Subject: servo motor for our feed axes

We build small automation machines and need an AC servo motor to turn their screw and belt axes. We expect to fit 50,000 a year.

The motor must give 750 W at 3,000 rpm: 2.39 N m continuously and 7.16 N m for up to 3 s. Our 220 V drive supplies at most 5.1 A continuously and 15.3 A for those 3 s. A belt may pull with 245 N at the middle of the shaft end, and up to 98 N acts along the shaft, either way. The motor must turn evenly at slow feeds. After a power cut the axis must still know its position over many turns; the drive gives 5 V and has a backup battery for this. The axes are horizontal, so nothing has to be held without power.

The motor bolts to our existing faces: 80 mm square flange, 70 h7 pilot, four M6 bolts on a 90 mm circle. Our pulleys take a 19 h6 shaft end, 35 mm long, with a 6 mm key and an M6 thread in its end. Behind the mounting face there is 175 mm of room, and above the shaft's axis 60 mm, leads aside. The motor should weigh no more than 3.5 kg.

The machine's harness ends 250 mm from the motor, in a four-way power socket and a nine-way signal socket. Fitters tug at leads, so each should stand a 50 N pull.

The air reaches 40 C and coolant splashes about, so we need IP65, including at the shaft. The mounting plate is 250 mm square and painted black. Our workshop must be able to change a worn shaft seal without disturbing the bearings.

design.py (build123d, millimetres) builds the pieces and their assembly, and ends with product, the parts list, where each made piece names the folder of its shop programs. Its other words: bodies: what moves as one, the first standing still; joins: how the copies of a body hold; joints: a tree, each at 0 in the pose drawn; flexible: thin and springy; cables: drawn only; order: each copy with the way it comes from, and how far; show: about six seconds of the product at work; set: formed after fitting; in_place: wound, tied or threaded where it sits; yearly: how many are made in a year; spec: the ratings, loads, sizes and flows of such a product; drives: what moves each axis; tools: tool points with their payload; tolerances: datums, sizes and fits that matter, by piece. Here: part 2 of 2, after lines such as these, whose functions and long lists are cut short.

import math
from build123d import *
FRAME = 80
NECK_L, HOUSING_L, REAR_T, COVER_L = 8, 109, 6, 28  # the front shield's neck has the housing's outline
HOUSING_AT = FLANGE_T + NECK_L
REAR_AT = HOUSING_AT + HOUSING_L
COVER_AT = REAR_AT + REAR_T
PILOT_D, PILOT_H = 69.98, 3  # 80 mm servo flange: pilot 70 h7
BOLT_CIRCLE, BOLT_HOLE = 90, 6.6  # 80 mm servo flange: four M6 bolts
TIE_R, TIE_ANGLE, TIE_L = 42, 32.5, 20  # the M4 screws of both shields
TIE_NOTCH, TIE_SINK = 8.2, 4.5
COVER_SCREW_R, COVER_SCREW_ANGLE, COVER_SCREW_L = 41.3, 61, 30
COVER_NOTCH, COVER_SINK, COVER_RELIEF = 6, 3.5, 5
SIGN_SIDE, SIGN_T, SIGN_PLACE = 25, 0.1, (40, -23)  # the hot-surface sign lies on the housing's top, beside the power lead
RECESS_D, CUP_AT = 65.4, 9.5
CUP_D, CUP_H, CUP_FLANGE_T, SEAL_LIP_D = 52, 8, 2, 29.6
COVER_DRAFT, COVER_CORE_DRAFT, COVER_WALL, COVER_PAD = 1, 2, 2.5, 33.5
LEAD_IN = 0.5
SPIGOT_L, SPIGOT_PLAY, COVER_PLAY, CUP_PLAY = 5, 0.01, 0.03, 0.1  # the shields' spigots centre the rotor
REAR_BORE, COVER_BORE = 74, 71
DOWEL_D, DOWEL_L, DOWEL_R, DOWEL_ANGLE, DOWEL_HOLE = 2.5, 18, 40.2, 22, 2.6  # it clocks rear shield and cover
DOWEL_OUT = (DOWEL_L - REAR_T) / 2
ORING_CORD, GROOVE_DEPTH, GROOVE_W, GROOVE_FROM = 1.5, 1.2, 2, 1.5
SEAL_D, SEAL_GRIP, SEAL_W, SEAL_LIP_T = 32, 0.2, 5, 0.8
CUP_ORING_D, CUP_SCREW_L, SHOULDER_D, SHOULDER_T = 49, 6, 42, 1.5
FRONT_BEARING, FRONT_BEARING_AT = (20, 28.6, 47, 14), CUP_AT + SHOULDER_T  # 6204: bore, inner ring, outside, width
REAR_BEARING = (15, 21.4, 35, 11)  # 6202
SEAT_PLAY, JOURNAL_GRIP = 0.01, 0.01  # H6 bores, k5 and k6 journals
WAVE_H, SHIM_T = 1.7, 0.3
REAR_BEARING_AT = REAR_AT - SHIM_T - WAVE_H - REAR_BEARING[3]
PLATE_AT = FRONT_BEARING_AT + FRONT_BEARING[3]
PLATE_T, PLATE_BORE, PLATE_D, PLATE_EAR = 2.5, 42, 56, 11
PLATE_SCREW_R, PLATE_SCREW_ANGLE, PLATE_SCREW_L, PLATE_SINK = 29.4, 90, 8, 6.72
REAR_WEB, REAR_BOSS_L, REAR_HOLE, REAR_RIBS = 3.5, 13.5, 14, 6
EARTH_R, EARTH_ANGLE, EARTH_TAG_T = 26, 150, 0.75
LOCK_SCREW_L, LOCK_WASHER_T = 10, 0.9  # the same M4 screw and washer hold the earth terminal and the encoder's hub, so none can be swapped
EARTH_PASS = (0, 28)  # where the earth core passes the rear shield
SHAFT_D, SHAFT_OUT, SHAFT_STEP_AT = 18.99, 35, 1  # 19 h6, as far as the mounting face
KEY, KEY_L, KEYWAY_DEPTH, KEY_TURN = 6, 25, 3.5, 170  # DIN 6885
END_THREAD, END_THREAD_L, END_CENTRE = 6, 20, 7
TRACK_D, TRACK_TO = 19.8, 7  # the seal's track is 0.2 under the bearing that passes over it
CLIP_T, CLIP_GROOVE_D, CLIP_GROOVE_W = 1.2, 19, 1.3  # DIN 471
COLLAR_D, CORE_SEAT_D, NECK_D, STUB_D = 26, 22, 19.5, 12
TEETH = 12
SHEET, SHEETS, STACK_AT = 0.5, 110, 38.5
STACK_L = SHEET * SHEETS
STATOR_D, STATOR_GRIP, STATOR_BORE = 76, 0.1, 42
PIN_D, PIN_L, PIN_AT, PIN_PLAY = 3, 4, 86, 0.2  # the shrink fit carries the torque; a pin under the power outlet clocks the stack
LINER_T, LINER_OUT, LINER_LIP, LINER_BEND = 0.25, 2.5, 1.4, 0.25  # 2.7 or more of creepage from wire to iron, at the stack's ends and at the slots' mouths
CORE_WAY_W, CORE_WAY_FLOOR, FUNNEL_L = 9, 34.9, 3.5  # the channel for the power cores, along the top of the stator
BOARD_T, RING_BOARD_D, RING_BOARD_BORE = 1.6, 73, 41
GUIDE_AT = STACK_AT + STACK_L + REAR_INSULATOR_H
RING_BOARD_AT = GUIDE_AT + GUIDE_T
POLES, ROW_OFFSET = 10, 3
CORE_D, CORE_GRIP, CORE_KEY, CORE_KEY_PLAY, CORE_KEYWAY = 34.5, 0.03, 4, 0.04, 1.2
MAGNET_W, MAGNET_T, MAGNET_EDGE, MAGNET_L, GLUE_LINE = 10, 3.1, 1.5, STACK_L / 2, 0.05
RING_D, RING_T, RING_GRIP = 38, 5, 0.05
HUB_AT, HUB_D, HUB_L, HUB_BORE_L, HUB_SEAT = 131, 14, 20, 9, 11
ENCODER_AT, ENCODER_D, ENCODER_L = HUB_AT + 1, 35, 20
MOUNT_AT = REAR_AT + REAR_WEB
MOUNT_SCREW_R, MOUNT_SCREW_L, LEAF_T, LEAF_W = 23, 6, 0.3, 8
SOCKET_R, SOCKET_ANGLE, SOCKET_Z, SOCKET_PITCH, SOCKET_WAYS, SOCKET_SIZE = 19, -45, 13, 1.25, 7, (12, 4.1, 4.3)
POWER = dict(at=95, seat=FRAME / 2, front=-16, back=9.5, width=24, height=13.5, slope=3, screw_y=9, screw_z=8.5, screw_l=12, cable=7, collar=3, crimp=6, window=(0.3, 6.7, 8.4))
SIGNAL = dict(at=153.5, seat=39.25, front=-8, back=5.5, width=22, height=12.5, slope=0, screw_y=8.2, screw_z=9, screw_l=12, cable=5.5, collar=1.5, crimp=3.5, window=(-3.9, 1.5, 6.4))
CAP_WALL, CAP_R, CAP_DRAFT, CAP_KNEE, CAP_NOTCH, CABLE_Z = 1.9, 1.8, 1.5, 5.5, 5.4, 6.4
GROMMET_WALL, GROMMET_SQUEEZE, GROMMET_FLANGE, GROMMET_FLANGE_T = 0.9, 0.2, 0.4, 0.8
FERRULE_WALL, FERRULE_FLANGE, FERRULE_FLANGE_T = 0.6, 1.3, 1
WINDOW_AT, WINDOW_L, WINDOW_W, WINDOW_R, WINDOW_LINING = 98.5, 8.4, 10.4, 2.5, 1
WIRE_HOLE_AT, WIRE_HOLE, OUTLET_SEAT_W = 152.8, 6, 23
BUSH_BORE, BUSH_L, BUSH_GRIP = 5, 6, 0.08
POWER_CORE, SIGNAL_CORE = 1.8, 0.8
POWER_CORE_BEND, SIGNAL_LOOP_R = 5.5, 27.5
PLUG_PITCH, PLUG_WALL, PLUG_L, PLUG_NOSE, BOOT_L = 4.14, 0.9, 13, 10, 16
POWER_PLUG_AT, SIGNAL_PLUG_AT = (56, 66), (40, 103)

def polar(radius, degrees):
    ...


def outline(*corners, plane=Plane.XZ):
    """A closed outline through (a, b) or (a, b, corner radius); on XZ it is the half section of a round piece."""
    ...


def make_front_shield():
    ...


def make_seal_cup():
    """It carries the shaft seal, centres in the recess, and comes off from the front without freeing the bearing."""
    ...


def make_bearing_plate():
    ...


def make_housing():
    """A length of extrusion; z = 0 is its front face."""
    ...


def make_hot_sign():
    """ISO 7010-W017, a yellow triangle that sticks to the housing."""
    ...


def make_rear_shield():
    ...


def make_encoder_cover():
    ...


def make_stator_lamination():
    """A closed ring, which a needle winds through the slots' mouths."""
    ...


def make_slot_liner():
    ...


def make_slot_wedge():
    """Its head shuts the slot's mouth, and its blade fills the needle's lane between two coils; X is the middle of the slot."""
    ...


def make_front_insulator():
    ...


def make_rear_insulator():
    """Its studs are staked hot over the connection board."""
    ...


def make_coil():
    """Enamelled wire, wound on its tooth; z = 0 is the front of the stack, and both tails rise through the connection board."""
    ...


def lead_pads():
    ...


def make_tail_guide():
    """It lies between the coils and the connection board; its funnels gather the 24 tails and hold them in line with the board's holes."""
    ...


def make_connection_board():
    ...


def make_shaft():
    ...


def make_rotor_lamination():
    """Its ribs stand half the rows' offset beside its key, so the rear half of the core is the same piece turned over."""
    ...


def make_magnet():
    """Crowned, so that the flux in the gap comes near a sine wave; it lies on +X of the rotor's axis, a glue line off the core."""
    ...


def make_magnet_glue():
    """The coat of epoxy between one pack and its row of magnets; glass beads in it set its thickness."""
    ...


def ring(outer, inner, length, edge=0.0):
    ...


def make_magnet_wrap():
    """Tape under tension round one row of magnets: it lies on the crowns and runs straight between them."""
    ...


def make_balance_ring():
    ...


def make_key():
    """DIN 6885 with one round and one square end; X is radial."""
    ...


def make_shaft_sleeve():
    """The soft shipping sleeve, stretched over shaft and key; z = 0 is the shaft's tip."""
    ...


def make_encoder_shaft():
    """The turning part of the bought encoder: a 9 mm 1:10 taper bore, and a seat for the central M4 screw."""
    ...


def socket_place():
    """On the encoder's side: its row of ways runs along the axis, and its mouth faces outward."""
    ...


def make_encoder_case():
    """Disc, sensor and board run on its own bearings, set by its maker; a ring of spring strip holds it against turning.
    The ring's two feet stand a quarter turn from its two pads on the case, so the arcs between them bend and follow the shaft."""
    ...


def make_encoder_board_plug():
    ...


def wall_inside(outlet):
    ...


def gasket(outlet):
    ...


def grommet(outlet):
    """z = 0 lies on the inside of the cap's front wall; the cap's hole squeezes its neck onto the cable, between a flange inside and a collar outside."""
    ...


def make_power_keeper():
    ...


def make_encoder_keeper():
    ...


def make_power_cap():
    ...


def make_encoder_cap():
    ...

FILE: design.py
def make_power_gasket():
    """Its collar lines the window in the housing, so that no core touches a metal edge."""
    with BuildPart() as part:
        add(gasket(POWER))
        with BuildSketch():
            with Locations((WINDOW_AT - POWER["at"], 0)):
                RectangleRounded(WINDOW_L, WINDOW_W, WINDOW_R)
                RectangleRounded(WINDOW_L - 2 * WINDOW_LINING, WINDOW_W - 2 * WINDOW_LINING, WINDOW_R - WINDOW_LINING, mode=Mode.SUBTRACT)
        extrude(amount=(REAR_BORE - FRAME) / 2)
    return part.part


def make_encoder_gasket():
    return gasket(SIGNAL)


def make_power_grommet():
    return grommet(POWER)


def make_encoder_grommet():
    return grommet(SIGNAL)


def ferrule(outlet):
    """Its barrel is crimped on the jacket; its hexagon flange is wider than the cap's hole and takes the pull of the lead."""
    bore = outlet["cable"] / 2
    with BuildPart() as part:
        with BuildSketch():
            RegularPolygon(bore + FERRULE_FLANGE, 6, major_radius=False)
        extrude(amount=FERRULE_FLANGE_T)
        Cylinder(bore + FERRULE_WALL, outlet["crimp"], align=(Align.CENTER, Align.CENTER, Align.MIN))
        Hole(bore)
    return part.part


def make_power_ferrule():
    return ferrule(POWER)


def make_encoder_ferrule():
    return ferrule(SIGNAL)


def make_wire_bush():
    """It keeps cores off the edges of the holes in cover and rear shield."""
    return ring(WIRE_HOLE + BUSH_GRIP, BUSH_BORE, BUSH_L, 0.2)


def plug_size(rows):
    return rows * PLUG_PITCH + 2 * PLUG_WALL


def lead_plug(rows):
    """A square plug with keyed towers and a latch; z = 0 is its wire side."""
    size = plug_size(rows)
    with BuildPart() as plug:
        with BuildSketch():
            RectangleRounded(size, size, 0.8)
        extrude(amount=PLUG_L)
        with BuildSketch(Plane.XY.offset(PLUG_L)) as towers:
            with GridLocations(PLUG_PITCH, PLUG_PITCH, rows, rows):
                Rectangle(3.4, 3.4)
            chamfer(towers.vertices().group_by(Axis.Y)[0], 0.9)
        extrude(amount=PLUG_NOSE)
        with BuildSketch(Plane.XY.offset(PLUG_L + PLUG_NOSE)):
            with GridLocations(PLUG_PITCH, PLUG_PITCH, rows, rows):
                Circle(1.1)
        extrude(amount=-PLUG_NOSE, mode=Mode.SUBTRACT)
        top = size / 2
        extrude(outline((top, 7), (top + 1.4, 7), (top + 1.8, 2), (top + 2.8, 2), (top + 2.4, 9), (top + 2, 19), (top + 0.2, 17.5), (top + 1.2, 17.5), (top + 1.3, 10), (top, 10), plane=Plane.YZ), amount=1.8, both=True)
    return plug.part


def lead_boot(rows, cable):
    """Heat-shrink over the cores, from the jacket to the plug."""
    with BuildPart() as boot:
        with BuildSketch():
            RectangleRounded(plug_size(rows), plug_size(rows), 2)
        with BuildSketch(Plane.XY.offset(-BOOT_L)):
            RectangleRounded(cable + 1.4, cable + 1.4, cable / 2)
        loft()
        with BuildSketch():
            Circle(cable / 2)
        extrude(amount=-BOOT_L, mode=Mode.SUBTRACT)
    return boot.part


def make_power_plug():
    return lead_plug(2)


def make_encoder_plug():
    return lead_plug(3)


def make_power_boot():
    return lead_boot(2, POWER["cable"])


def make_encoder_boot():
    return lead_boot(3, SIGNAL["cable"])


# ---------------------------------------------------------------- standard parts
def socket_screw(d, length):
    """ISO 4762."""
    head, key = {2.5: (4.5, 2), 3: (5.5, 2.5), 4: (7, 3)}[d]
    with BuildPart() as screw:
        tip, edge = 0.12 * d, 0.1 * d
        revolve(outline((0, -length), (d / 2 - tip, -length), (d / 2, tip - length), (d / 2, 0), (head / 2, 0), (head / 2, d - edge), (head / 2 - edge, d), (0, d)), Axis.Z)
        with BuildSketch(Plane.XY.offset(d)):
            RegularPolygon(key / 2, 6, major_radius=False)
        extrude(amount=-0.55 * d, mode=Mode.SUBTRACT)
    return screw.part


def make_plate_screw():
    """ISO 10642 M3."""
    head = PLATE_SINK / 2
    with BuildPart() as screw:
        revolve(outline((0, -PLATE_SCREW_L), (1.2, -PLATE_SCREW_L), (1.5, 0.3 - PLATE_SCREW_L), (1.5, 1.5 - head), (head, 0), (0, 0)), Axis.Z)
        with BuildSketch():
            RegularPolygon(1, 6, major_radius=False)
        extrude(amount=-1.3, mode=Mode.SUBTRACT)
    return screw.part


def split_ring(outer, inner, length, gap, edge=0.0):
    with BuildPart() as part:
        add(ring(outer, inner, length, edge))
        Box(outer, gap, 3 * length, align=(Align.MIN, Align.CENTER, Align.CENTER), mode=Mode.SUBTRACT)
    return part.part


def make_stator_pin():
    """ISO 8752, drawn nearly closed, as it sits in its hole."""
    return split_ring(PIN_D + 0.06, PIN_D - 1.2, PIN_L, 0.3, 0.2)


def make_shield_dowel():
    """ISO 8752."""
    return split_ring(DOWEL_D + 0.06, DOWEL_D - 1, DOWEL_L, 0.3, 0.2)


def make_lock_washer():
    """DIN 127 B for M4, pressed flat; it comes captive on its screw."""
    return split_ring(7.6, 4.1, LOCK_WASHER_T, 0.3)


def ball_row(bearing, play=0.0):
    bore, _, outside, width = bearing
    with BuildSketch(Plane.XZ) as row:
        with Locations(((bore + outside) / 4, width / 2)):
            Circle(0.29 * (outside - bore) / 2 + play)
    return row.sketch


def inner_ring(bearing):
    bore, shoulder, _, width = bearing
    with BuildPart() as part:
        add(ring(shoulder, bore, width, 0.3))
        revolve(ball_row(bearing, 0.02), Axis.Z, mode=Mode.SUBTRACT)
    return part.part


def outer_ring(bearing):
    """The outer ring with its row of balls and its seals, which stand back from its faces; the balls are one ring"""
    _, shoulder, outside, width = bearing
    lip, land, rim = shoulder / 2 + 0.1, 0.425 * outside, outside / 2
    side = [(land, 1.2), (lip, 1.2), (lip, 0.5), (land, 0.5), (land, 0), (rim - 0.5, 0), (rim, 0.5)]
    with BuildPart() as part:
        revolve(outline(*side, *[(r, width - z) for r, z in reversed(side)]), Axis.Z)
        revolve(ball_row(bearing), Axis.Z)
    return part.part


def make_shaft_seal():
    """The air side lies on z = 0; the lips are drawn as they sit on the shaft."""
    r, rim, w = TRACK_D / 2, (SEAL_D + SEAL_GRIP) / 2, SEAL_W
    with BuildPart() as seal:
        revolve(outline(
            (rim - 0.3, 0), (rim, 0.4), (rim, w - 0.4), (rim - 0.4, w), (rim - 1.5, w), (rim - 1.7, 1.5), (r + 1.6, 1.5), (r + 1.4, 2.4), (r + 2.2, 3), (r + 2.2, 4.2),
            (r + 1.1, w - 0.3), (r, 3.6), (r + 0.9, 1.2), (r, 0.5), (r, 0.2), (r + 1.2, 0.4), (r + 1.5, 0), (r + 2.6, 0), (r + 2.8, 0.3), (r + 3.8, 0.3), (r + 4, 0),
        ), Axis.Z)
    return seal.part


def oring(bore):
    with BuildPart() as part:
        Torus((bore - ORING_CORD) / 2, ORING_CORD / 2)
    return part.part


def make_shaft_circlip():
    """DIN 471, 20 x 1.2, sprung into its groove."""
    inner, lug, back, gap = CLIP_GROOVE_D / 2, 4, 2.6, 3.6
    with BuildPart() as clip:
        with BuildSketch():
            with Locations((0, 0.2 * back)):
                Circle(inner + 0.8 * back)
            with Locations((0, -0.6 * inner)):
                Rectangle(gap + 2 * lug, inner + lug, align=(Align.CENTER, Align.MAX))
            Circle(inner + lug, mode=Mode.INTERSECT)
            Circle(inner, mode=Mode.SUBTRACT)
            Rectangle(gap, inner + 2 * lug, align=(Align.CENTER, Align.MAX), mode=Mode.SUBTRACT)
            with Locations(polar(inner + lug / 2, -71), polar(inner + lug / 2, -109)):
                Circle(1, mode=Mode.SUBTRACT)
        extrude(amount=CLIP_T)
    return clip.part


def make_wave_washer():
    """For a 6202, drawn at its working height; free it stands 3.8 high. It is split and springs out against the bore, so that it stays there and keeps the shim in."""
    sheet = 0.4
    wave = (WAVE_H - sheet) / 2
    edge = lambda radius: Edge.make_spline([(*polar(radius, a), wave + wave * math.cos(math.radians(3 * a))) for a in range(35, 390, 10)])
    with BuildPart() as washer:
        extrude(Face.make_surface_from_curves(edge(29.4 / 2), edge(REAR_BEARING[2] / 2 + 0.02)), amount=sheet, dir=(0, 0, 1))
    return washer.part


def make_shim():
    return ring(34.8, 28, SHIM_T)


def make_earth_terminal():
    """Crimp ring terminal for M4; the wire leaves along +X."""
    with BuildPart() as terminal:
        with BuildSketch():
            Circle(4)
            Rectangle(6.8, 2.8, align=(Align.MIN, Align.CENTER))
            Circle(4.3 / 2, mode=Mode.SUBTRACT)
        extrude(amount=EARTH_TAG_T)
        with BuildSketch(Plane.YZ.offset(6.2)):
            with Locations((0, 1.65)):
                Circle(1.65)
                Circle(0.9, mode=Mode.SUBTRACT)
        extrude(amount=6)
    return terminal.part


# ---------------------------------------------------------------- places
AXIS_Z = FRAME / 2
FLIP = Rot(180, 0, 0)


def at(z, turn=0, radius=0):
    """A place z behind the mounting face, turned about the axis and then moved out from it."""
    return Pos(0, 0, AXIS_Z) * Location(Plane.YZ) * Pos(0, 0, z) * Rot(0, 0, turn) * Pos(radius, 0, 0)


def on_top(outlet, x=0, y=0, z=0):
    return Pos(outlet["at"] + x, y, AXIS_Z + outlet["seat"] + z)


def in_cable_hole(outlet, x=0):
    return on_top(outlet, wall_inside(outlet) + x, 0, CABLE_Z) * Location(Plane.YZ)


def on_floor(place, rows):
    return Pos(*place, plug_size(rows) / 2) * Location(Plane.YZ)


QUARTERS, THIRDS = range(0, 360, 90), range(0, 360, 120)
TOOTH_TURNS = [360 * k / TEETH for k in range(TEETH)]
MAGNET_TURNS = [KEY_TURN + 360 * k / POLES + (0.5 - row) * ROW_OFFSET for row in (0, 1) for k in range(POLES)]
SOCKET_PLACE = at(ENCODER_AT) * socket_place()
EARTH_WAY = (Vector(EARTH_PASS) - Vector(polar(EARTH_R, EARTH_ANGLE))).get_angle(Vector(1, 0))
EARTH_PLACE = at(COVER_AT + SPIGOT_L, EARTH_ANGLE, EARTH_R) * Rot(0, 0, EARTH_WAY - EARTH_ANGLE)

if __name__ == "__main__":
    stator_lamination, rotor_lamination, liner, coil, magnet = make_stator_lamination(), make_rotor_lamination(), make_slot_liner(), make_coil(), make_magnet()
    balance_ring, glue, wrap, wedge, bush = make_balance_ring(), make_magnet_glue(), make_magnet_wrap(), make_slot_wedge(), make_wire_bush()
    tie_screw, cover_screw, cup_screw = socket_screw(4, TIE_L), socket_screw(3, COVER_SCREW_L), socket_screw(3, CUP_SCREW_L)
    plate_screw, mount_screw = make_plate_screw(), socket_screw(3, MOUNT_SCREW_L)
    lock_screw, lock_washer = socket_screw(4, LOCK_SCREW_L), make_lock_washer()
    power_screw, signal_screw = socket_screw(2.5, POWER["screw_l"]), socket_screw(2.5, SIGNAL["screw_l"])
    groove = GROOVE_FROM + GROOVE_W / 2
    core_places = [at(STACK_AT + k * SHEET, KEY_TURN) if k < SHEETS / 2 else at(STACK_AT + (k + 1) * SHEET, KEY_TURN) * FLIP for k in range(SHEETS)]
    magnet_places = [at(STACK_AT + k // POLES * MAGNET_L, turn) for k, turn in enumerate(MAGNET_TURNS)]
    assembly = Compound(children=[
        at(HOUSING_AT) * make_housing(),  # Housing-1
        Pos(*SIGN_PLACE, FRAME) * make_hot_sign(),  # Hot sign-1
        at(0) * make_front_shield(),  # Front shield-1
        at(REAR_AT) * make_rear_shield(),  # Rear shield-1
        at(COVER_AT) * make_encoder_cover(),  # Encoder cover-1
        *[at(TIE_SINK, TIE_ANGLE + turn, TIE_R) * FLIP * tie_screw for turn in QUARTERS],  # Shield screw
        *[at(COVER_AT, TIE_ANGLE + turn, TIE_R) * tie_screw for turn in QUARTERS],  # Shield screw
        *[at(COVER_AT + COVER_L - COVER_SINK, COVER_SCREW_ANGLE + turn, COVER_SCREW_R) * cover_screw for turn in QUARTERS],  # Cover screw
        at(HOUSING_AT + groove) * oring(STATOR_D),  # Front O-ring-1
        at(REAR_AT - groove) * oring(REAR_BORE),  # Rear O-ring-1
        at(COVER_AT + groove) * oring(COVER_BORE),  # Cover O-ring-1
        at(REAR_AT - DOWEL_OUT, DOWEL_ANGLE, DOWEL_R) * make_shield_dowel(),  # Shield dowel-1
        at(CUP_AT) * make_seal_cup(),  # Seal cup-1
        at(CUP_AT - GROOVE_DEPTH / 2) * oring(CUP_ORING_D),  # Cup O-ring-1
        *[at(CUP_AT - CUP_FLANGE_T, PLATE_SCREW_ANGLE + turn, PLATE_SCREW_R) * FLIP * cup_screw for turn in THIRDS],  # Cup screw
        at(CUP_AT - CUP_H + SEAL_LIP_T) * make_shaft_seal(),  # Shaft seal-1
        at(FRONT_BEARING_AT) * outer_ring(FRONT_BEARING),  # Front bearing outer ring-1
        at(FRONT_BEARING_AT) * inner_ring(FRONT_BEARING),  # Front bearing inner ring-1
        at(FRONT_BEARING_AT - CLIP_T) * make_shaft_circlip(),  # Shaft circlip-1
        at(PLATE_AT) * make_bearing_plate(),  # Bearing plate-1
        *[at(PLATE_AT + PLATE_T, PLATE_SCREW_ANGLE + turn, PLATE_SCREW_R) * plate_screw for turn in THIRDS],  # Plate screw
        at(REAR_BEARING_AT) * outer_ring(REAR_BEARING),  # Rear bearing outer ring-1
        at(REAR_BEARING_AT) * inner_ring(REAR_BEARING),  # Rear bearing inner ring-1
        at(REAR_AT - SHIM_T - WAVE_H) * make_wave_washer(),  # Wave washer-1
        at(REAR_AT - SHIM_T) * make_shim(),  # Shim-1
        EARTH_PLACE * make_earth_terminal(),  # Earth terminal-1
        EARTH_PLACE * Pos(0, 0, EARTH_TAG_T) * lock_washer,  # Lock washer-1
        EARTH_PLACE * Pos(0, 0, EARTH_TAG_T + LOCK_WASHER_T) * lock_screw,  # Lock screw-1
        *[at(STACK_AT + k * SHEET) * stator_lamination for k in range(SHEETS)],  # Stator lamination
        Pos(PIN_AT, 0, FRAME - PIN_L) * make_stator_pin(),  # Stator pin-1
        *[at(STACK_AT - LINER_OUT, turn) * liner for turn in TOOTH_TURNS],  # Slot liner
        at(STACK_AT) * FLIP * make_front_insulator(),  # Front insulator-1
        at(STACK_AT + STACK_L) * make_rear_insulator(),  # Rear insulator-1
        *[at(STACK_AT, turn) * coil for turn in TOOTH_TURNS],  # Coil
        *[at(STACK_AT + STACK_L / 2, turn + 180 / TEETH) * wedge for turn in TOOTH_TURNS],  # Slot wedge
        at(GUIDE_AT) * make_tail_guide(),  # Tail guide-1
        at(RING_BOARD_AT) * make_connection_board(),  # Connection board-1
        at(0, KEY_TURN) * make_shaft(),  # Shaft-1
        at(-SHAFT_OUT, KEY_TURN, SHAFT_D / 2 - KEYWAY_DEPTH) * make_key(),  # Key-1
        at(-SHAFT_OUT, KEY_TURN) * make_shaft_sleeve(),  # Shaft sleeve-1
        *[place * rotor_lamination for place in core_places],  # Rotor lamination
        *[place * glue for place in magnet_places[::POLES]],  # Magnet glue
        *[place * magnet for place in magnet_places],  # Magnet
        *[place * wrap for place in magnet_places[::POLES]],  # Magnet wrap
        *[at(z) * balance_ring for z in (STACK_AT - RING_T, STACK_AT + STACK_L)],  # Balance ring
        at(HUB_AT) * make_encoder_shaft(),  # Encoder shaft-1
        at(ENCODER_AT) * make_encoder_case(),  # Encoder case-1
        at(HUB_AT + HUB_SEAT) * lock_washer,  # Lock washer-2
        at(HUB_AT + HUB_SEAT + LOCK_WASHER_T) * lock_screw,  # Lock screw-2
        *[at(MOUNT_AT + LEAF_T, turn, MOUNT_SCREW_R) * mount_screw for turn in (0, 180)],  # Encoder screw
        SOCKET_PLACE * make_encoder_board_plug(),  # Encoder board plug-1
        on_top(POWER) * make_power_gasket(),  # Power gasket-1
        on_top(POWER) * make_power_cap(),  # Power cap-1
        in_cable_hole(POWER) * make_power_grommet(),  # Power grommet-1
        in_cable_hole(POWER, GROMMET_FLANGE_T) * make_power_ferrule(),  # Power ferrule-1
        in_cable_hole(POWER) * make_power_keeper(),  # Power keeper-1
        on_top(SIGNAL, WIRE_HOLE_AT - SIGNAL["at"], 0, -BUSH_L) * bush,  # Wire bush-1
        at(REAR_AT + (REAR_WEB - BUSH_L) / 2) * Pos(*EARTH_PASS) * bush,  # Wire bush-2
        on_top(SIGNAL) * make_encoder_gasket(),  # Encoder gasket-1
        on_top(SIGNAL) * make_encoder_cap(),  # Encoder cap-1
        in_cable_hole(SIGNAL) * make_encoder_grommet(),  # Encoder grommet-1
        in_cable_hole(SIGNAL, GROMMET_FLANGE_T) * make_encoder_ferrule(),  # Encoder ferrule-1
        in_cable_hole(SIGNAL) * make_encoder_keeper(),  # Encoder keeper-1
        *[on_top(POWER, 0, side * POWER["screw_y"], POWER["screw_z"]) * power_screw for side in (-1, 1)],  # Power cap screw
        *[on_top(SIGNAL, 0, side * SIGNAL["screw_y"], SIGNAL["screw_z"]) * signal_screw for side in (-1, 1)],  # Encoder cap screw
        on_floor(POWER_PLUG_AT, 2) * make_power_plug(),  # Power plug-1
        on_floor(POWER_PLUG_AT, 2) * make_power_boot(),  # Power boot-1
        on_floor(SIGNAL_PLUG_AT, 3) * make_encoder_plug(),  # Encoder plug-1
        on_floor(SIGNAL_PLUG_AT, 3) * make_encoder_boot(),  # Encoder boot-1
    ])


# ---------------------------------------------------------------- wiring
def cable(d, finish, points, first, last):
    """A lead through points, leaving along first and arriving along last."""
    unit = lambda a, b: (Vector(b) - Vector(a)).normalized()
    ways = [Vector(first), *[(unit(a, b) + unit(b, c)).normalized() for a, b, c in zip(points, points[1:], points[2:])], Vector(last)]
    return core(d, finish, list(zip(points, ways)))


def core(d, finish, stations):
    return {"d": d, "finish": finish, "through": [["frame", [round(v, 2) for v in p], [round(v, 3) for v in Vector(way).normalized()]] for p, way in stations]}


def jacket_end(outlet):
    return outlet["at"] + wall_inside(outlet) + GROMMET_FLANGE_T + outlet["crimp"], 0, AXIS_Z + outlet["seat"] + CABLE_Z


def outside_lead(outlet, bends, plug, rows):
    x, y, z = jacket_end(outlet)
    inner = [(x, y, z), (outlet["at"] + outlet["front"] - outlet["collar"], y, z)]
    outer = [(plug[0] - BOOT_L, plug[1], plug_size(rows) / 2), (plug[0], plug[1], plug_size(rows) / 2)]
    lead = cable(outlet["cable"], "black rubber", inner + bends + outer, (-1, 0, 0), (1, 0, 0))
    lead["through"][1][2], lead["through"][-2][2] = [-1, 0, 0], [1, 0, 0]  # straight through grommet and boot
    return lead


POWER_BENDS = [(59, 1.5, 87.2), (46, 9, 91), (34.5, 22, 94.5), (22, 37, 96), (11.5, 50, 93), (0.5, 63, 82.5), (-10, 76.5, 65), (-18, 86.5, 44), (-22, 86, 25.5), (-18.5, 82, 13.5),
               (-9.5, 77, 6), (6, 70.5, 3.7), (22, 67, 4.2)]
SIGNAL_BENDS = [(131, 1.5, 87.8), (116, 9, 90), (101, 16, 93), (81, 15, 98), (50, 10, 102.5), (32, 7.5, 102), (16, 8, 97), (2, 14.5, 87.5), (-7, 25.5, 77), (-11, 49, 60), (-11, 71, 42.5),
                (-7, 86, 27), (-0.5, 95.5, 14.5), (10, 101, 8)]


def power_core(finish, lane, rest):
    """From the jacket down through the window, and along the rear insulator's channel to the back of the connection board; the four cores lie side by side."""
    x, _, z = jacket_end(POWER)
    y, low, drop = (lane - 1.5) * (POWER_CORE + 0.1), AXIS_Z + CORE_WAY_FLOOR + POWER_CORE / 2, WINDOW_AT - 1
    way = [((x, 0.9 * y, z), (1, 0, 0)), ((drop - POWER_CORE_BEND, y, z), (1, 0, 0)), ((drop, y, (z + low) / 2), (0.03, 0, -1)), ((drop + POWER_CORE_BEND, y, low), (1, 0, 0)),
           ((RING_BOARD_AT + BOARD_T + 0.5, y, low), (1, 0, 0))]
    return core(POWER_CORE, finish, way + rest(Vector(way[-1][0])))


def to_pad(phase, rise=0):
    """A short arch, which stands by itself, into the board from behind."""
    y, z = lead_pads()[phase]

    def rest(start):
        end = Vector(start.X, y, AXIS_Z + z)
        crown = (start + end) / 2 + Vector((end - start).length / 2 + rise, 0, 0)
        return [(tuple(crown), end - start), (tuple(end), (-1, 0, 0)), ((RING_BOARD_AT, end.Y, end.Z), (-1, 0, 0))]
    return rest


def to_earth(start):
    """Straight on through the rear shield, drawn taut as that closes, and round to the terminal on its back."""
    along = lambda x: (EARTH_PLACE * Pos(x, 0, 1.65)).position
    way, hole = along(0) - along(1), (EARTH_PASS[0], AXIS_Z + EARTH_PASS[1])
    return [((REAR_AT - 2, *hole), (1, 0, 0)), ((COVER_AT, *hole), (1, 0, 0)), (tuple(Vector(along(0).X, *hole) + way * (along(0).X - COVER_AT)), way), (tuple(along(7)), way)]


def signal_core(way, finish):
    """The cores run round the encoder's closed case; that length lets the plug go in with the cover held aside."""
    x, _, z = jacket_end(SIGNAL)
    offset, row = (way - SOCKET_WAYS // 2) * SOCKET_PITCH, 0.45 if way % 2 else -0.45
    y, down, pin = 0.36 * offset, WIRE_HOLE_AT + 1.1 + row, ENCODER_AT + SOCKET_Z + offset
    round_case = lambda x, angle, radius: (tuple(at(x, angle, radius).position), (0, *polar(1, angle - 90)))
    in_plug = lambda depth: (tuple((SOCKET_PLACE * Pos(offset, 4.65 - depth, SOCKET_SIZE[2] / 2 - 0.3)).position), (0, *polar(1, SOCKET_ANGLE + 180)))
    return core(SIGNAL_CORE, finish, [((x - 0.5, y, z + row), (1, 0, 0)), ((down, y, z - 3.6), (0, 0, -1)), ((down, y, AXIS_Z + COVER_PAD - 0.5), (0, 0, -1)),
                                      round_case(down, 77, SIGNAL_LOOP_R + y), round_case(pin, 20, SIGNAL_LOOP_R + y), round_case(pin, SOCKET_ANGLE + 8, SIGNAL_LOOP_R), in_plug(0), in_plug(2.3)])


def named(piece, count, start=1):
    return [f"{piece}-{k}" for k in range(start, start + count)]


def put(copies, way, travel):
    return {"put": [copies] if isinstance(copies, str) else copies, "from": list(way), "travel": travel}


def outlet_steps(name):
    """The lead is pushed through the grommet, gets its ferrule, and is drawn back; the keeper then locks it."""
    inside = [{"put": [f"{name} cap-1"]}, put(f"{name} grommet-1", FRONT, 10), {"put": [f"{name} ferrule-1"], "path": [[0.5, 0, 0], [0, 0, -20]]}, put(f"{name} keeper-1", DOWN, 15)]
    return [put(f"{name} gasket-1", UP, 10), {"group": f"{name} outlet", "steps": inside}, put(f"@{name} outlet", UP, 20), put(named(f"{name} cap screw", 2), UP, 20)]


def pack(name, sheets):
    """Stacked on a mandrel and cured into one block, at 190 C under 2 MPa."""
    return {"group": name, "steps": [{"put": sheets[:1]}, *[put(sheet, REAR, 5) for sheet in sheets[1:]]]}


def shield_fits(bearing, bearing_z, bore, joint_z, way):
    """What centres the rotor in the stator: the bearing's seat, H6, and the spigot on both sides of its O-ring, fine-turned in one chucking."""
    lands = GROOVE_FROM / 2, (GROOVE_FROM + GROOVE_W + SPIGOT_L - LEAD_IN) / 2
    return [{"at": [0, 0, bearing_z + bearing[3] / 2], "d": bearing[2] + SEAT_PLAY, "size": [-SEAT_PLAY, 0.006], "position": 0.02},
            *[{"at": [0, 0, joint_z + way * land], "d": bore - SPIGOT_PLAY, "size": [-SPIGOT_PLAY, SPIGOT_PLAY]} for land in lands]]


FRONT, REAR, UP, DOWN = (-1, 0, 0), (1, 0, 0), (0, 0, 1), (0, 0, -1)
STATOR_SHEETS, ROTOR_SHEETS = named("Stator lamination", SHEETS), named("Rotor lamination", SHEETS)
CORE_PACKS = ROTOR_SHEETS[:SHEETS // 2], ROTOR_SHEETS[SHEETS // 2:]
LINERS, WEDGES, COILS, MAGNETS = named("Slot liner", TEETH), named("Slot wedge", TEETH), named("Coil", TEETH), named("Magnet", 2 * POLES)

ENCODER = "multi-turn absolute servo encoder 35 mm, 17 + 16 bit, RS-485, 5 V 0.15 A, battery input, 105 C, own bearings, 9 mm taper bore, leaf-spring mount for 0.5 mm of axial travel each way"
BLACK, STEEL = "#1c1c1e paint", "blackened steel"

product = {
    "name": "AC servo motor, 80 mm frame, 750 W",
    "yearly": 50000,
    "pieces": {
        "Housing": {"folder": "housing", "material": "aluminium 6063-T6", "finish": BLACK},
        "Front shield": {"folder": "front_shield", "material": "aluminium A380", "finish": "aluminium", "inside": BLACK},  # its edges are black too
        "Seal cup": {"folder": "seal_cup", "material": "aluminium A380", "finish": BLACK},
        "Rear shield": {"folder": "rear_shield", "material": "aluminium A380", "finish": BLACK},
        "Encoder cover": {"folder": "encoder_cover", "material": "aluminium A380", "finish": BLACK},
        "Bearing plate": {"folder": "bearing_plate", "material": "structural steel S355", "finish": "zinc steel"},
        "Stator lamination": {"folder": "stator_lamination", "material": "electrical steel M400-50A", "finish": "steel"},  # bought with bonding varnish on both faces, EN 10342 EC-3
        "Slot liner": {"folder": "slot_liner", "material": "PET", "finish": "white plastic", "flexible": True},  # class F polyester laminate (DMD)
        "Slot wedge": {"folder": "slot_wedge", "material": "PBT-GF30 V0", "finish": "#e8e2d0 plastic"},
        "Front insulator": {"folder": "front_insulator", "material": "PBT-GF30 V0", "finish": "#e8e2d0 plastic"},
        "Rear insulator": {"folder": "rear_insulator", "material": "PBT-GF30 V0", "finish": "#e8e2d0 plastic", "set": True},
        "Tail guide": {"folder": "tail_guide", "material": "PBT-GF30 V0", "finish": "#e8e2d0 plastic"},
        "Coil": {"folder": "coil", "material": "enamelled copper", "finish": "copper", "flexible": True},  # winding wire 0.9, IEC 60317-13, grade 2, class 200
        "Connection board": {"folder": "connection_board", "material": "FR4", "finish": "green plastic"},
        "Shaft": {"folder": "shaft", "material": "steel C45", "finish": "bright steel"},
        "Rotor lamination": {"folder": "rotor_lamination", "material": "electrical steel M400-50A", "finish": "steel"},  # bought with bonding varnish on both faces, EN 10342 EC-3
        "Balance ring": {"folder": "balance_ring", "material": "brass C360", "finish": "brass"},
        "Power cap": {"folder": "power_cap", "material": "PBT-GF30 V0", "finish": "black plastic"},
        "Encoder cap": {"folder": "encoder_cap", "material": "PBT-GF30 V0", "finish": "black plastic"},
        "Power keeper": {"folder": "power_keeper", "material": "PBT-GF30 V0", "finish": "black plastic"},
        "Encoder keeper": {"folder": "encoder_keeper", "material": "PBT-GF30 V0", "finish": "black plastic"},
        "Power gasket": {"folder": "power_gasket", "material": "rubber NBR", "finish": "black rubber"},
        "Encoder gasket": {"folder": "encoder_gasket", "material": "rubber NBR", "finish": "black rubber"},
        "Power grommet": {"folder": "power_grommet", "material": "rubber NBR", "finish": "black rubber"},
        "Encoder grommet": {"folder": "encoder_grommet", "material": "rubber NBR", "finish": "black rubber"},
        "Magnet": {"bought": "crowned arc magnet NdFeB N48SH 27.5 x 10 x 3.1, oriented through its thickness, unmagnetised, nickel plated", "material": "neodymium magnet", "finish": "nickel", "grams": 5.4},
        "Magnet glue": {"bought": "heat-curing epoxy resin for bonding magnets, 180 C, with 0.05 spacer beads", "material": "resin", "finish": "grey plastic", "grams": 0.2},
        "Magnet wrap": {"bought": "glass-fibre banding tape 0.1, resin impregnated", "material": "glass fibre", "finish": "#cfc8b0 plastic", "grams": 0.6},
        "Front bearing outer ring": {"bought": "BEARING 6204"},
        "Front bearing inner ring": {"bought": "BEARING 6204"},
        "Rear bearing outer ring": {"bought": "BEARING 6202"},
        "Rear bearing inner ring": {"bought": "BEARING 6202"},
        "Shaft seal": {"bought": "rotary shaft seal 20 x 32 x 5, type AS, FKM", "material": "rubber FKM", "finish": "#3c2620 rubber", "grams": 6},
        "Shaft circlip": {"bought": "shaft circlip DIN 471 20 x 1.2, groove 19 x 1.3", "material": "spring steel", "finish": STEEL, "grams": 1.3},
        "Wave washer": {"bought": "split wave spring washer for bearing 6202, clings in a 35 bore, 35 x 29.4 x 0.4, 60 N", "material": "spring steel", "finish": "bright steel", "grams": 0.9, "flexible": True},
        "Shim": {"bought": "bearing shim ring 28 x 35 x 0.3, steel", "material": "steel", "finish": "bright steel", "grams": 0.8},
        "Front O-ring": {"bought": "ORING 73x1.5", "material": "rubber NBR"},
        "Rear O-ring": {"bought": "ORING 71x1.5", "material": "rubber NBR"},
        "Cover O-ring": {"bought": "ORING 68x1.5", "material": "rubber NBR"},
        "Cup O-ring": {"bought": "ORING 46x1.5", "material": "rubber NBR"},
        "Stator pin": {"bought": "slotted spring pin ISO 8752 3 x 4, heavy duty", "material": "spring steel", "finish": STEEL, "grams": 0.13},
        "Shield dowel": {"bought": "slotted spring pin ISO 8752 2.5 x 18, heavy duty", "material": "spring steel", "finish": STEEL, "grams": 0.42},
        "Lock washer": {"bought": "spring lock washer M4, DIN 127 B, 4.1 x 7.6 x 0.9", "material": "zinc steel", "finish": "zinc steel", "grams": 0.19},
        "Key": {"bought": "parallel key DIN6885 AB 6 x 6 x 25, steel C45", "material": "steel C45", "finish": "bright steel", "grams": 6.9},
        "Shaft sleeve": {"bought": "soft shipping sleeve for a 19 mm shaft", "material": "PVC", "finish": "clear", "grams": 1.6},
        "Encoder case": {"bought": ENCODER, "material": "aluminium", "finish": "black plastic", "grams": 42},
        "Encoder shaft": {"bought": ENCODER, "material": "stainless steel", "finish": "bright steel", "grams": 18},
        "Encoder board plug": {"bought": "JST GHR-07V-S plug with crimp contacts, 7 ways, 1 A", "material": "PA6", "finish": "white plastic", "grams": 0.3},
        "Earth terminal": {"bought": "crimp ring terminal M4, bare, 0.5-1.5 mm2", "material": "copper", "finish": "tin", "grams": 0.6},
        "Wire bush": {"bought": "nylon insulating bush 6 x 5 x 6", "material": "PA6", "finish": "white plastic", "grams": 0.06},
        "Power ferrule": {"bought": "crimp ferrule with hexagon flange for a 7 mm cable jacket", "material": "brass", "finish": "brass", "grams": 1},
        "Encoder ferrule": {"bought": "crimp ferrule with hexagon flange for a 5.5 mm cable jacket", "material": "brass", "finish": "brass", "grams": 0.5},
        "Power plug": {"bought": "Mini-Universal MATE-N-LOK plug with contacts, 4 ways, 600 V 9 A", "material": "PA6", "finish": "white plastic", "grams": 3},
        "Encoder plug": {"bought": "Mini-Universal MATE-N-LOK plug with contacts, 9 ways", "material": "PA6", "finish": "black plastic", "grams": 5},
        "Power boot": {"bought": "heat-shrink boot 12 to 7", "material": "rubber", "finish": "black rubber", "grams": 0.7},
        "Encoder boot": {"bought": "heat-shrink boot 18 to 5.5", "material": "rubber", "finish": "black rubber", "grams": 1.3},
        "Hot sign": {"bought": "hot-surface warning sign ISO 7010-W017, 25 mm, self-adhesive polyester, for 120 C and coolant", "material": "PET", "finish": "#f2c200 plastic", "grams": 0.04},
        # all screws but the earth terminal's go in with a removable thread locker
        "Shield screw": {"bought": f"ISO4762 M4x{TIE_L}", "finish": STEEL},
        "Cover screw": {"bought": f"ISO4762 M3x{COVER_SCREW_L}", "finish": STEEL},
        "Plate screw": {"bought": f"ISO10642 M3x{PLATE_SCREW_L}", "finish": STEEL},
        "Cup screw": {"bought": f"ISO4762 M3x{CUP_SCREW_L}", "finish": STEEL},
        "Encoder screw": {"bought": f"ISO4762 M3x{MOUNT_SCREW_L}", "finish": "zinc steel"},
        "Lock screw": {"bought": f"ISO4762 M4x{LOCK_SCREW_L}", "finish": "zinc steel"},
        "Power cap screw": {"bought": f"ISO4762 M2.5x{POWER['screw_l']}", "finish": "zinc steel"},  # its thread goes through the wall, and the locker seals it
        "Encoder cap screw": {"bought": f"ISO4762 M2.5x{SIGNAL['screw_l']}", "finish": "zinc steel"},
    },
    "bodies": {
        "frame": ["Housing-1"],
        "rotor": ["Shaft-1", "Key-1", "Shaft sleeve-1", "Shaft circlip-1", "Front bearing inner ring-1", "Rear bearing inner ring-1", *named("Balance ring", 2), *ROTOR_SHEETS, *MAGNETS,
                  *named("Magnet glue", 2), *named("Magnet wrap", 2), "Encoder shaft-1", "Lock washer-2", "Lock screw-2"],
    },
    "joins": [
        # each pack is cured into one block by its sheets' bonding varnish; the housing is shrunk over the stator
        *[[a, b, "glue"] for stack in (STATOR_SHEETS, *CORE_PACKS) for a, b in zip(stack, stack[1:])],
        *[[sheet, "Housing-1", "press"] for sheet in STATOR_SHEETS],
        ["Stator pin-1", "Housing-1", "press"],
        ["Hot sign-1", "Housing-1", "glue"],
        *[[part, "Rear shield-1", "press"] for part in ("Shield dowel-1", "Wave washer-1", "Wire bush-2")],
        *[[sheet, "Shaft-1", "press"] for sheet in ROTOR_SHEETS],
        # the wound stator is dipped in varnish, which bonds coils, liners, wedges and insulators
        *[[coil, LINERS[k - side], "glue"] for k, coil in enumerate(COILS) for side in (0, 1)],
        *[[wedge, liner, "glue"] for wedge, liner in zip(WEDGES, LINERS)],
        ["Front insulator-1", STATOR_SHEETS[0], "glue"],
        ["Rear insulator-1", STATOR_SHEETS[-1], "glue"],
        *[[coil, "Connection board-1", "solder"] for coil in COILS],
        ["Rear insulator-1", "Connection board-1", "stake"],
        # each magnet is glued to its pack, between the ribs: 7.16 N m ask 0.08 MPa of the epoxy
        *[[sheet, f"Magnet glue-{row}", "glue"] for row, sheets in enumerate(CORE_PACKS, 1) for sheet in sheets],
        *[[magnet, f"Magnet {part}-{k // POLES + 1}", "glue"] for k, magnet in enumerate(MAGNETS) for part in ("glue", "wrap")],
        *[[part, "Shaft-1", "press"] for part in (*named("Balance ring", 2), "Front bearing inner ring-1", "Rear bearing inner ring-1", "Key-1", "Shaft sleeve-1")],
        ["Shaft circlip-1", "Shaft-1", "snap"],
        ["Shaft seal-1", "Seal cup-1", "press"],
        ["Wire bush-1", "Encoder cover-1", "press"],
        ["Encoder board plug-1", "Encoder case-1", "press"],  # it latches
        *[[f"{name} grommet-1", f"{name} cap-1", "press"] for name in ("Power", "Encoder")],
        *[[f"{name} boot-1", f"{name} plug-1", "glue"] for name in ("Power", "Encoder")],  # shrunk on with its hot-melt lining
    ],
    "tolerances": {
        # the stator stays tight in the hot housing; its blanking die is cut at the low limit and wears upward
        "Stator lamination": {"features": [{"at": [0, 0, SHEET / 2], "d": STATOR_D + STATOR_GRIP, "size": [0, 0.09]}]},
        "Housing": {"features": [{"at": [0, 0, HOUSING_L / 2], "d": STATOR_D, "size": "H6"},
                                 {"at": [0, 0, HOUSING_L - SPIGOT_L], "d": REAR_BORE, "size": "H6"}]},
        # core and balance rings stay tight on the hot shaft, so that the rotor has no backlash and keeps its balance
        "Rotor lamination": {"features": [{"at": [0, 0, SHEET / 2], "d": CORE_SEAT_D - CORE_GRIP, "size": [-0.05, 0.01]}]},
        "Balance ring": {"features": [{"at": [0, 0, RING_T / 2], "d": CORE_SEAT_D - RING_GRIP, "size": "JS7"}]},
        "Shaft": {"features": [{"at": [0, 0, STACK_AT + STACK_L / 2], "d": CORE_SEAT_D, "size": "h6"},
                               {"at": [0, 0, -SHAFT_OUT / 2], "d": SHAFT_D, "size": [-0.003, 0.01]},  # 19 h6
                               {"at": [0, 0, FRONT_BEARING_AT + FRONT_BEARING[3] / 2], "d": FRONT_BEARING[0] + JOURNAL_GRIP, "size": [-0.008, 0.001]},  # 20 k5
                               {"at": [0, 0, REAR_BEARING_AT + REAR_BEARING[3] / 2], "d": REAR_BEARING[0] + JOURNAL_GRIP, "size": [-0.009, 0.002]}]},  # 15 k6
        "Front shield": {"features": [{"at": [0, 0, -PILOT_H / 2], "d": PILOT_D, "size": [-0.01, 0.02]},  # 70 h7
                                      *shield_fits(FRONT_BEARING, FRONT_BEARING_AT, STATOR_D, HOUSING_AT, 1)]},
        "Rear shield": {"features": shield_fits(REAR_BEARING, REAR_BEARING_AT - REAR_AT, REAR_BORE, 0, -1)},
    },
    "joints": [{"name": "output shaft", "type": "hinge", "on": "frame", "moves": "rotor", "at": [0, 0, AXIS_Z], "axis": [1, 0, 0]}],
    # 128 turns a phase and 5 pole pairs, with the magnets at 110 C, give 2.65 N m at 5.1 A and 7.45 at 15.3 A; iron, seal and bearings take 0.13, and leave 2.52 and 7.32 at the shaft.
    "drives": [{"joint": "output shaft", "by": [STATOR_SHEETS[SHEETS // 4], MAGNETS[0]], "rated": 2.39, "peak": 7.16, "speed": 18000, "brake": False}],
    "tools": [{"on": "Shaft-1", "at": [-SHAFT_OUT / 2, 0, AXIS_Z], "payload_kg": 25}],  # the shaft's radial rating of 245 N
    # Supply: a separate 220 V servo drive, which also holds the stop circuit.
    # Motor rail: three phases, 5.1 A rated and 15.3 A for 3 s at most. Power plug > power lead, 4 x 0.75 mm2 in ETFE > pads U, V, W of the connection board > four coils a phase > star point.
    # Earth: the power lead's fourth core > bush in the rear shield > ring terminal on a screw of its own on the shield's back.
    # Encoder rail: 5 V, 0.15 A from the drive, and 3.6 V from the drive's battery, which keeps the count of turns.
    # Encoder plug > encoder lead (5 V, 0 V, data pair, battery pair, screen) > board plug > the encoder's socket.
    # Each lead and its cores are one cable, drawn apart from where the jacket ends
    # It has no brake and no fan; fuses and the current limit are the drive's.
    "cables": [
        outside_lead(POWER, POWER_BENDS, POWER_PLUG_AT, 2),
        outside_lead(SIGNAL, SIGNAL_BENDS, SIGNAL_PLUG_AT, 3),
        power_core("white plastic", 0, to_pad("V", 1.2)),
        power_core("red plastic", 1, to_pad("U")),
        power_core("#8fb82a plastic", 2, to_earth),
        power_core("black plastic", 3, to_pad("W")),
        *[signal_core(way, f"{colour} plastic") for way, colour in enumerate(("red", "black", "blue", "white", "green", "yellow", "grey"))],
    ],
    "order": [
        {"put": ["Housing-1"]},
        put("Stator pin-1", UP, 10),
        pack("stator pack", STATOR_SHEETS),
        {"group": "stator", "steps": [
            {"put": ["@stator pack"]}, put(LINERS, REAR, 65), put("Front insulator-1", FRONT, 10), put("Rear insulator-1", REAR, 10),
            {"put": COILS, "in_place": "wound"},  # by a needle, through the slots' mouths
            put(WEDGES, FRONT, 75), put("Tail guide-1", REAR, 15), put("Connection board-1", REAR, 10)]},  # then staked, soldered and dipped
        put("@stator", FRONT, 110),  # into the hot housing: the funnel finds the pin before the fit grips
        *outlet_steps("Power"),  # its cores slide down the channel and out of the open rear, where U, V and W are soldered in view
        {"group": "rear end", "steps": [
            {"put": ["Rear shield-1"]}, put("Shield dowel-1", REAR, 20), put("Wire bush-2", REAR, 15), put("Rear O-ring-1", FRONT, 20), put("Cover O-ring-1", REAR, 10),
            put("Shim-1", FRONT, 20), put("Wave washer-1", FRONT, 20)]},
        put("@rear end", REAR, 20),  # along the earth core
        put(named("Shield screw", 4, 5), REAR, 25),
        put("Earth terminal-1", REAR, 10), put("Lock washer-1", REAR, 10), put("Lock screw-1", REAR, 15),
        {"group": "front end", "steps": [
            {"put": ["Front shield-1"]}, put("Front O-ring-1", REAR, 20),
            {"group": "rotor", "steps": [
                {"put": ["Shaft-1"]}, put("Balance ring-1", REAR, 110), pack("front pack", CORE_PACKS[0]), put("@front pack", REAR, 105), pack("rear pack", CORE_PACKS[1]), put("@rear pack", REAR, 80),
                *[{"put": [glue], "in_place": "poured"} for glue in named("Magnet glue", 2)], *[put(magnet, (0, *polar(1, turn)), 5) for magnet, turn in zip(MAGNETS, MAGNET_TURNS)],
                put("Balance ring-2", REAR, 50), *[{"put": [wrap], "in_place": "wound"} for wrap in named("Magnet wrap", 2)],
                # the wrapped rotor is magnetised in a ten-pole fixture, north and south in turn and alike in both rows, and then balanced
                put(["Front bearing inner ring-1", "Front bearing outer ring-1"], FRONT, 65), put("Shaft circlip-1", FRONT, 50),
                put(["Rear bearing inner ring-1", "Rear bearing outer ring-1"], REAR, 30)]},
            put("@rotor", REAR, 65), put("Bearing plate-1", REAR, 120), put(named("Plate screw", 3), REAR, 125)]},
        put("@front end", FRONT, 135),
        put(named("Shield screw", 4), FRONT, 30),
        {"group": "seal carrier", "steps": [{"put": ["Seal cup-1"]}, put("Shaft seal-1", REAR, 15), put("Cup O-ring-1", REAR, 10)]},
        put("@seal carrier", FRONT, 50),
        put(named("Cup screw", 3), FRONT, 20),
        put(["Encoder shaft-1", "Encoder case-1"], REAR, 20),
        put("Lock washer-2", REAR, 20), put("Lock screw-2", REAR, 25),
        put(named("Encoder screw", 2), REAR, 30),
        {"group": "cover", "steps": [{"put": ["Encoder cover-1"]}, put("Wire bush-1", UP, 10), *outlet_steps("Encoder")]},
        put("Encoder board plug-1", (0, *polar(1, SOCKET_ANGLE)), 10),  # direct current from U to V and W then holds the rotor, and that angle is stored in the encoder as its zero
        put("@cover", REAR, 25),
        put(named("Cover screw", 4), REAR, 35),
        put("Hot sign-1", UP, 10),
        *[step for name in ("Power", "Encoder") for step in ({"put": [f"{name} plug-1"], "from": list(UP), "travel": 20}, put(f"{name} boot-1", FRONT, 20))],
        put("Key-1", (0, *polar(1, KEY_TURN)), 10),
        put("Shaft sleeve-1", FRONT, 40),  # for shipping; it is pulled off before use
    ],
    "show": [{"move": {"output shaft": 90}, "seconds": 1}, {"move": {"output shaft": -90}, "seconds": 1.2}, {"move": {"output shaft": 1080}, "seconds": 3.8, "steady": True}],
    "spec": {
        "grams": 3100, "volts": 220, "watts": 750, "ip": 65,
        "mates": [["Front shield-1", f"PCD {BOLT_CIRCLE}"], ["Shaft-1", f"M{END_THREAD}"]],
        "loads": [{"on": "Shaft-1", "newtons": 245, "way": [0, 0, -1], "at": [-SHAFT_OUT / 2, 0, AXIS_Z]}, {"on": "Shaft-1", "newtons": 98, "way": [1, 0, 0], "at": [-SHAFT_OUT, 0, AXIS_Z]},
                  {"joint": "output shaft", "newton_metres": 7.16}],
    },
}
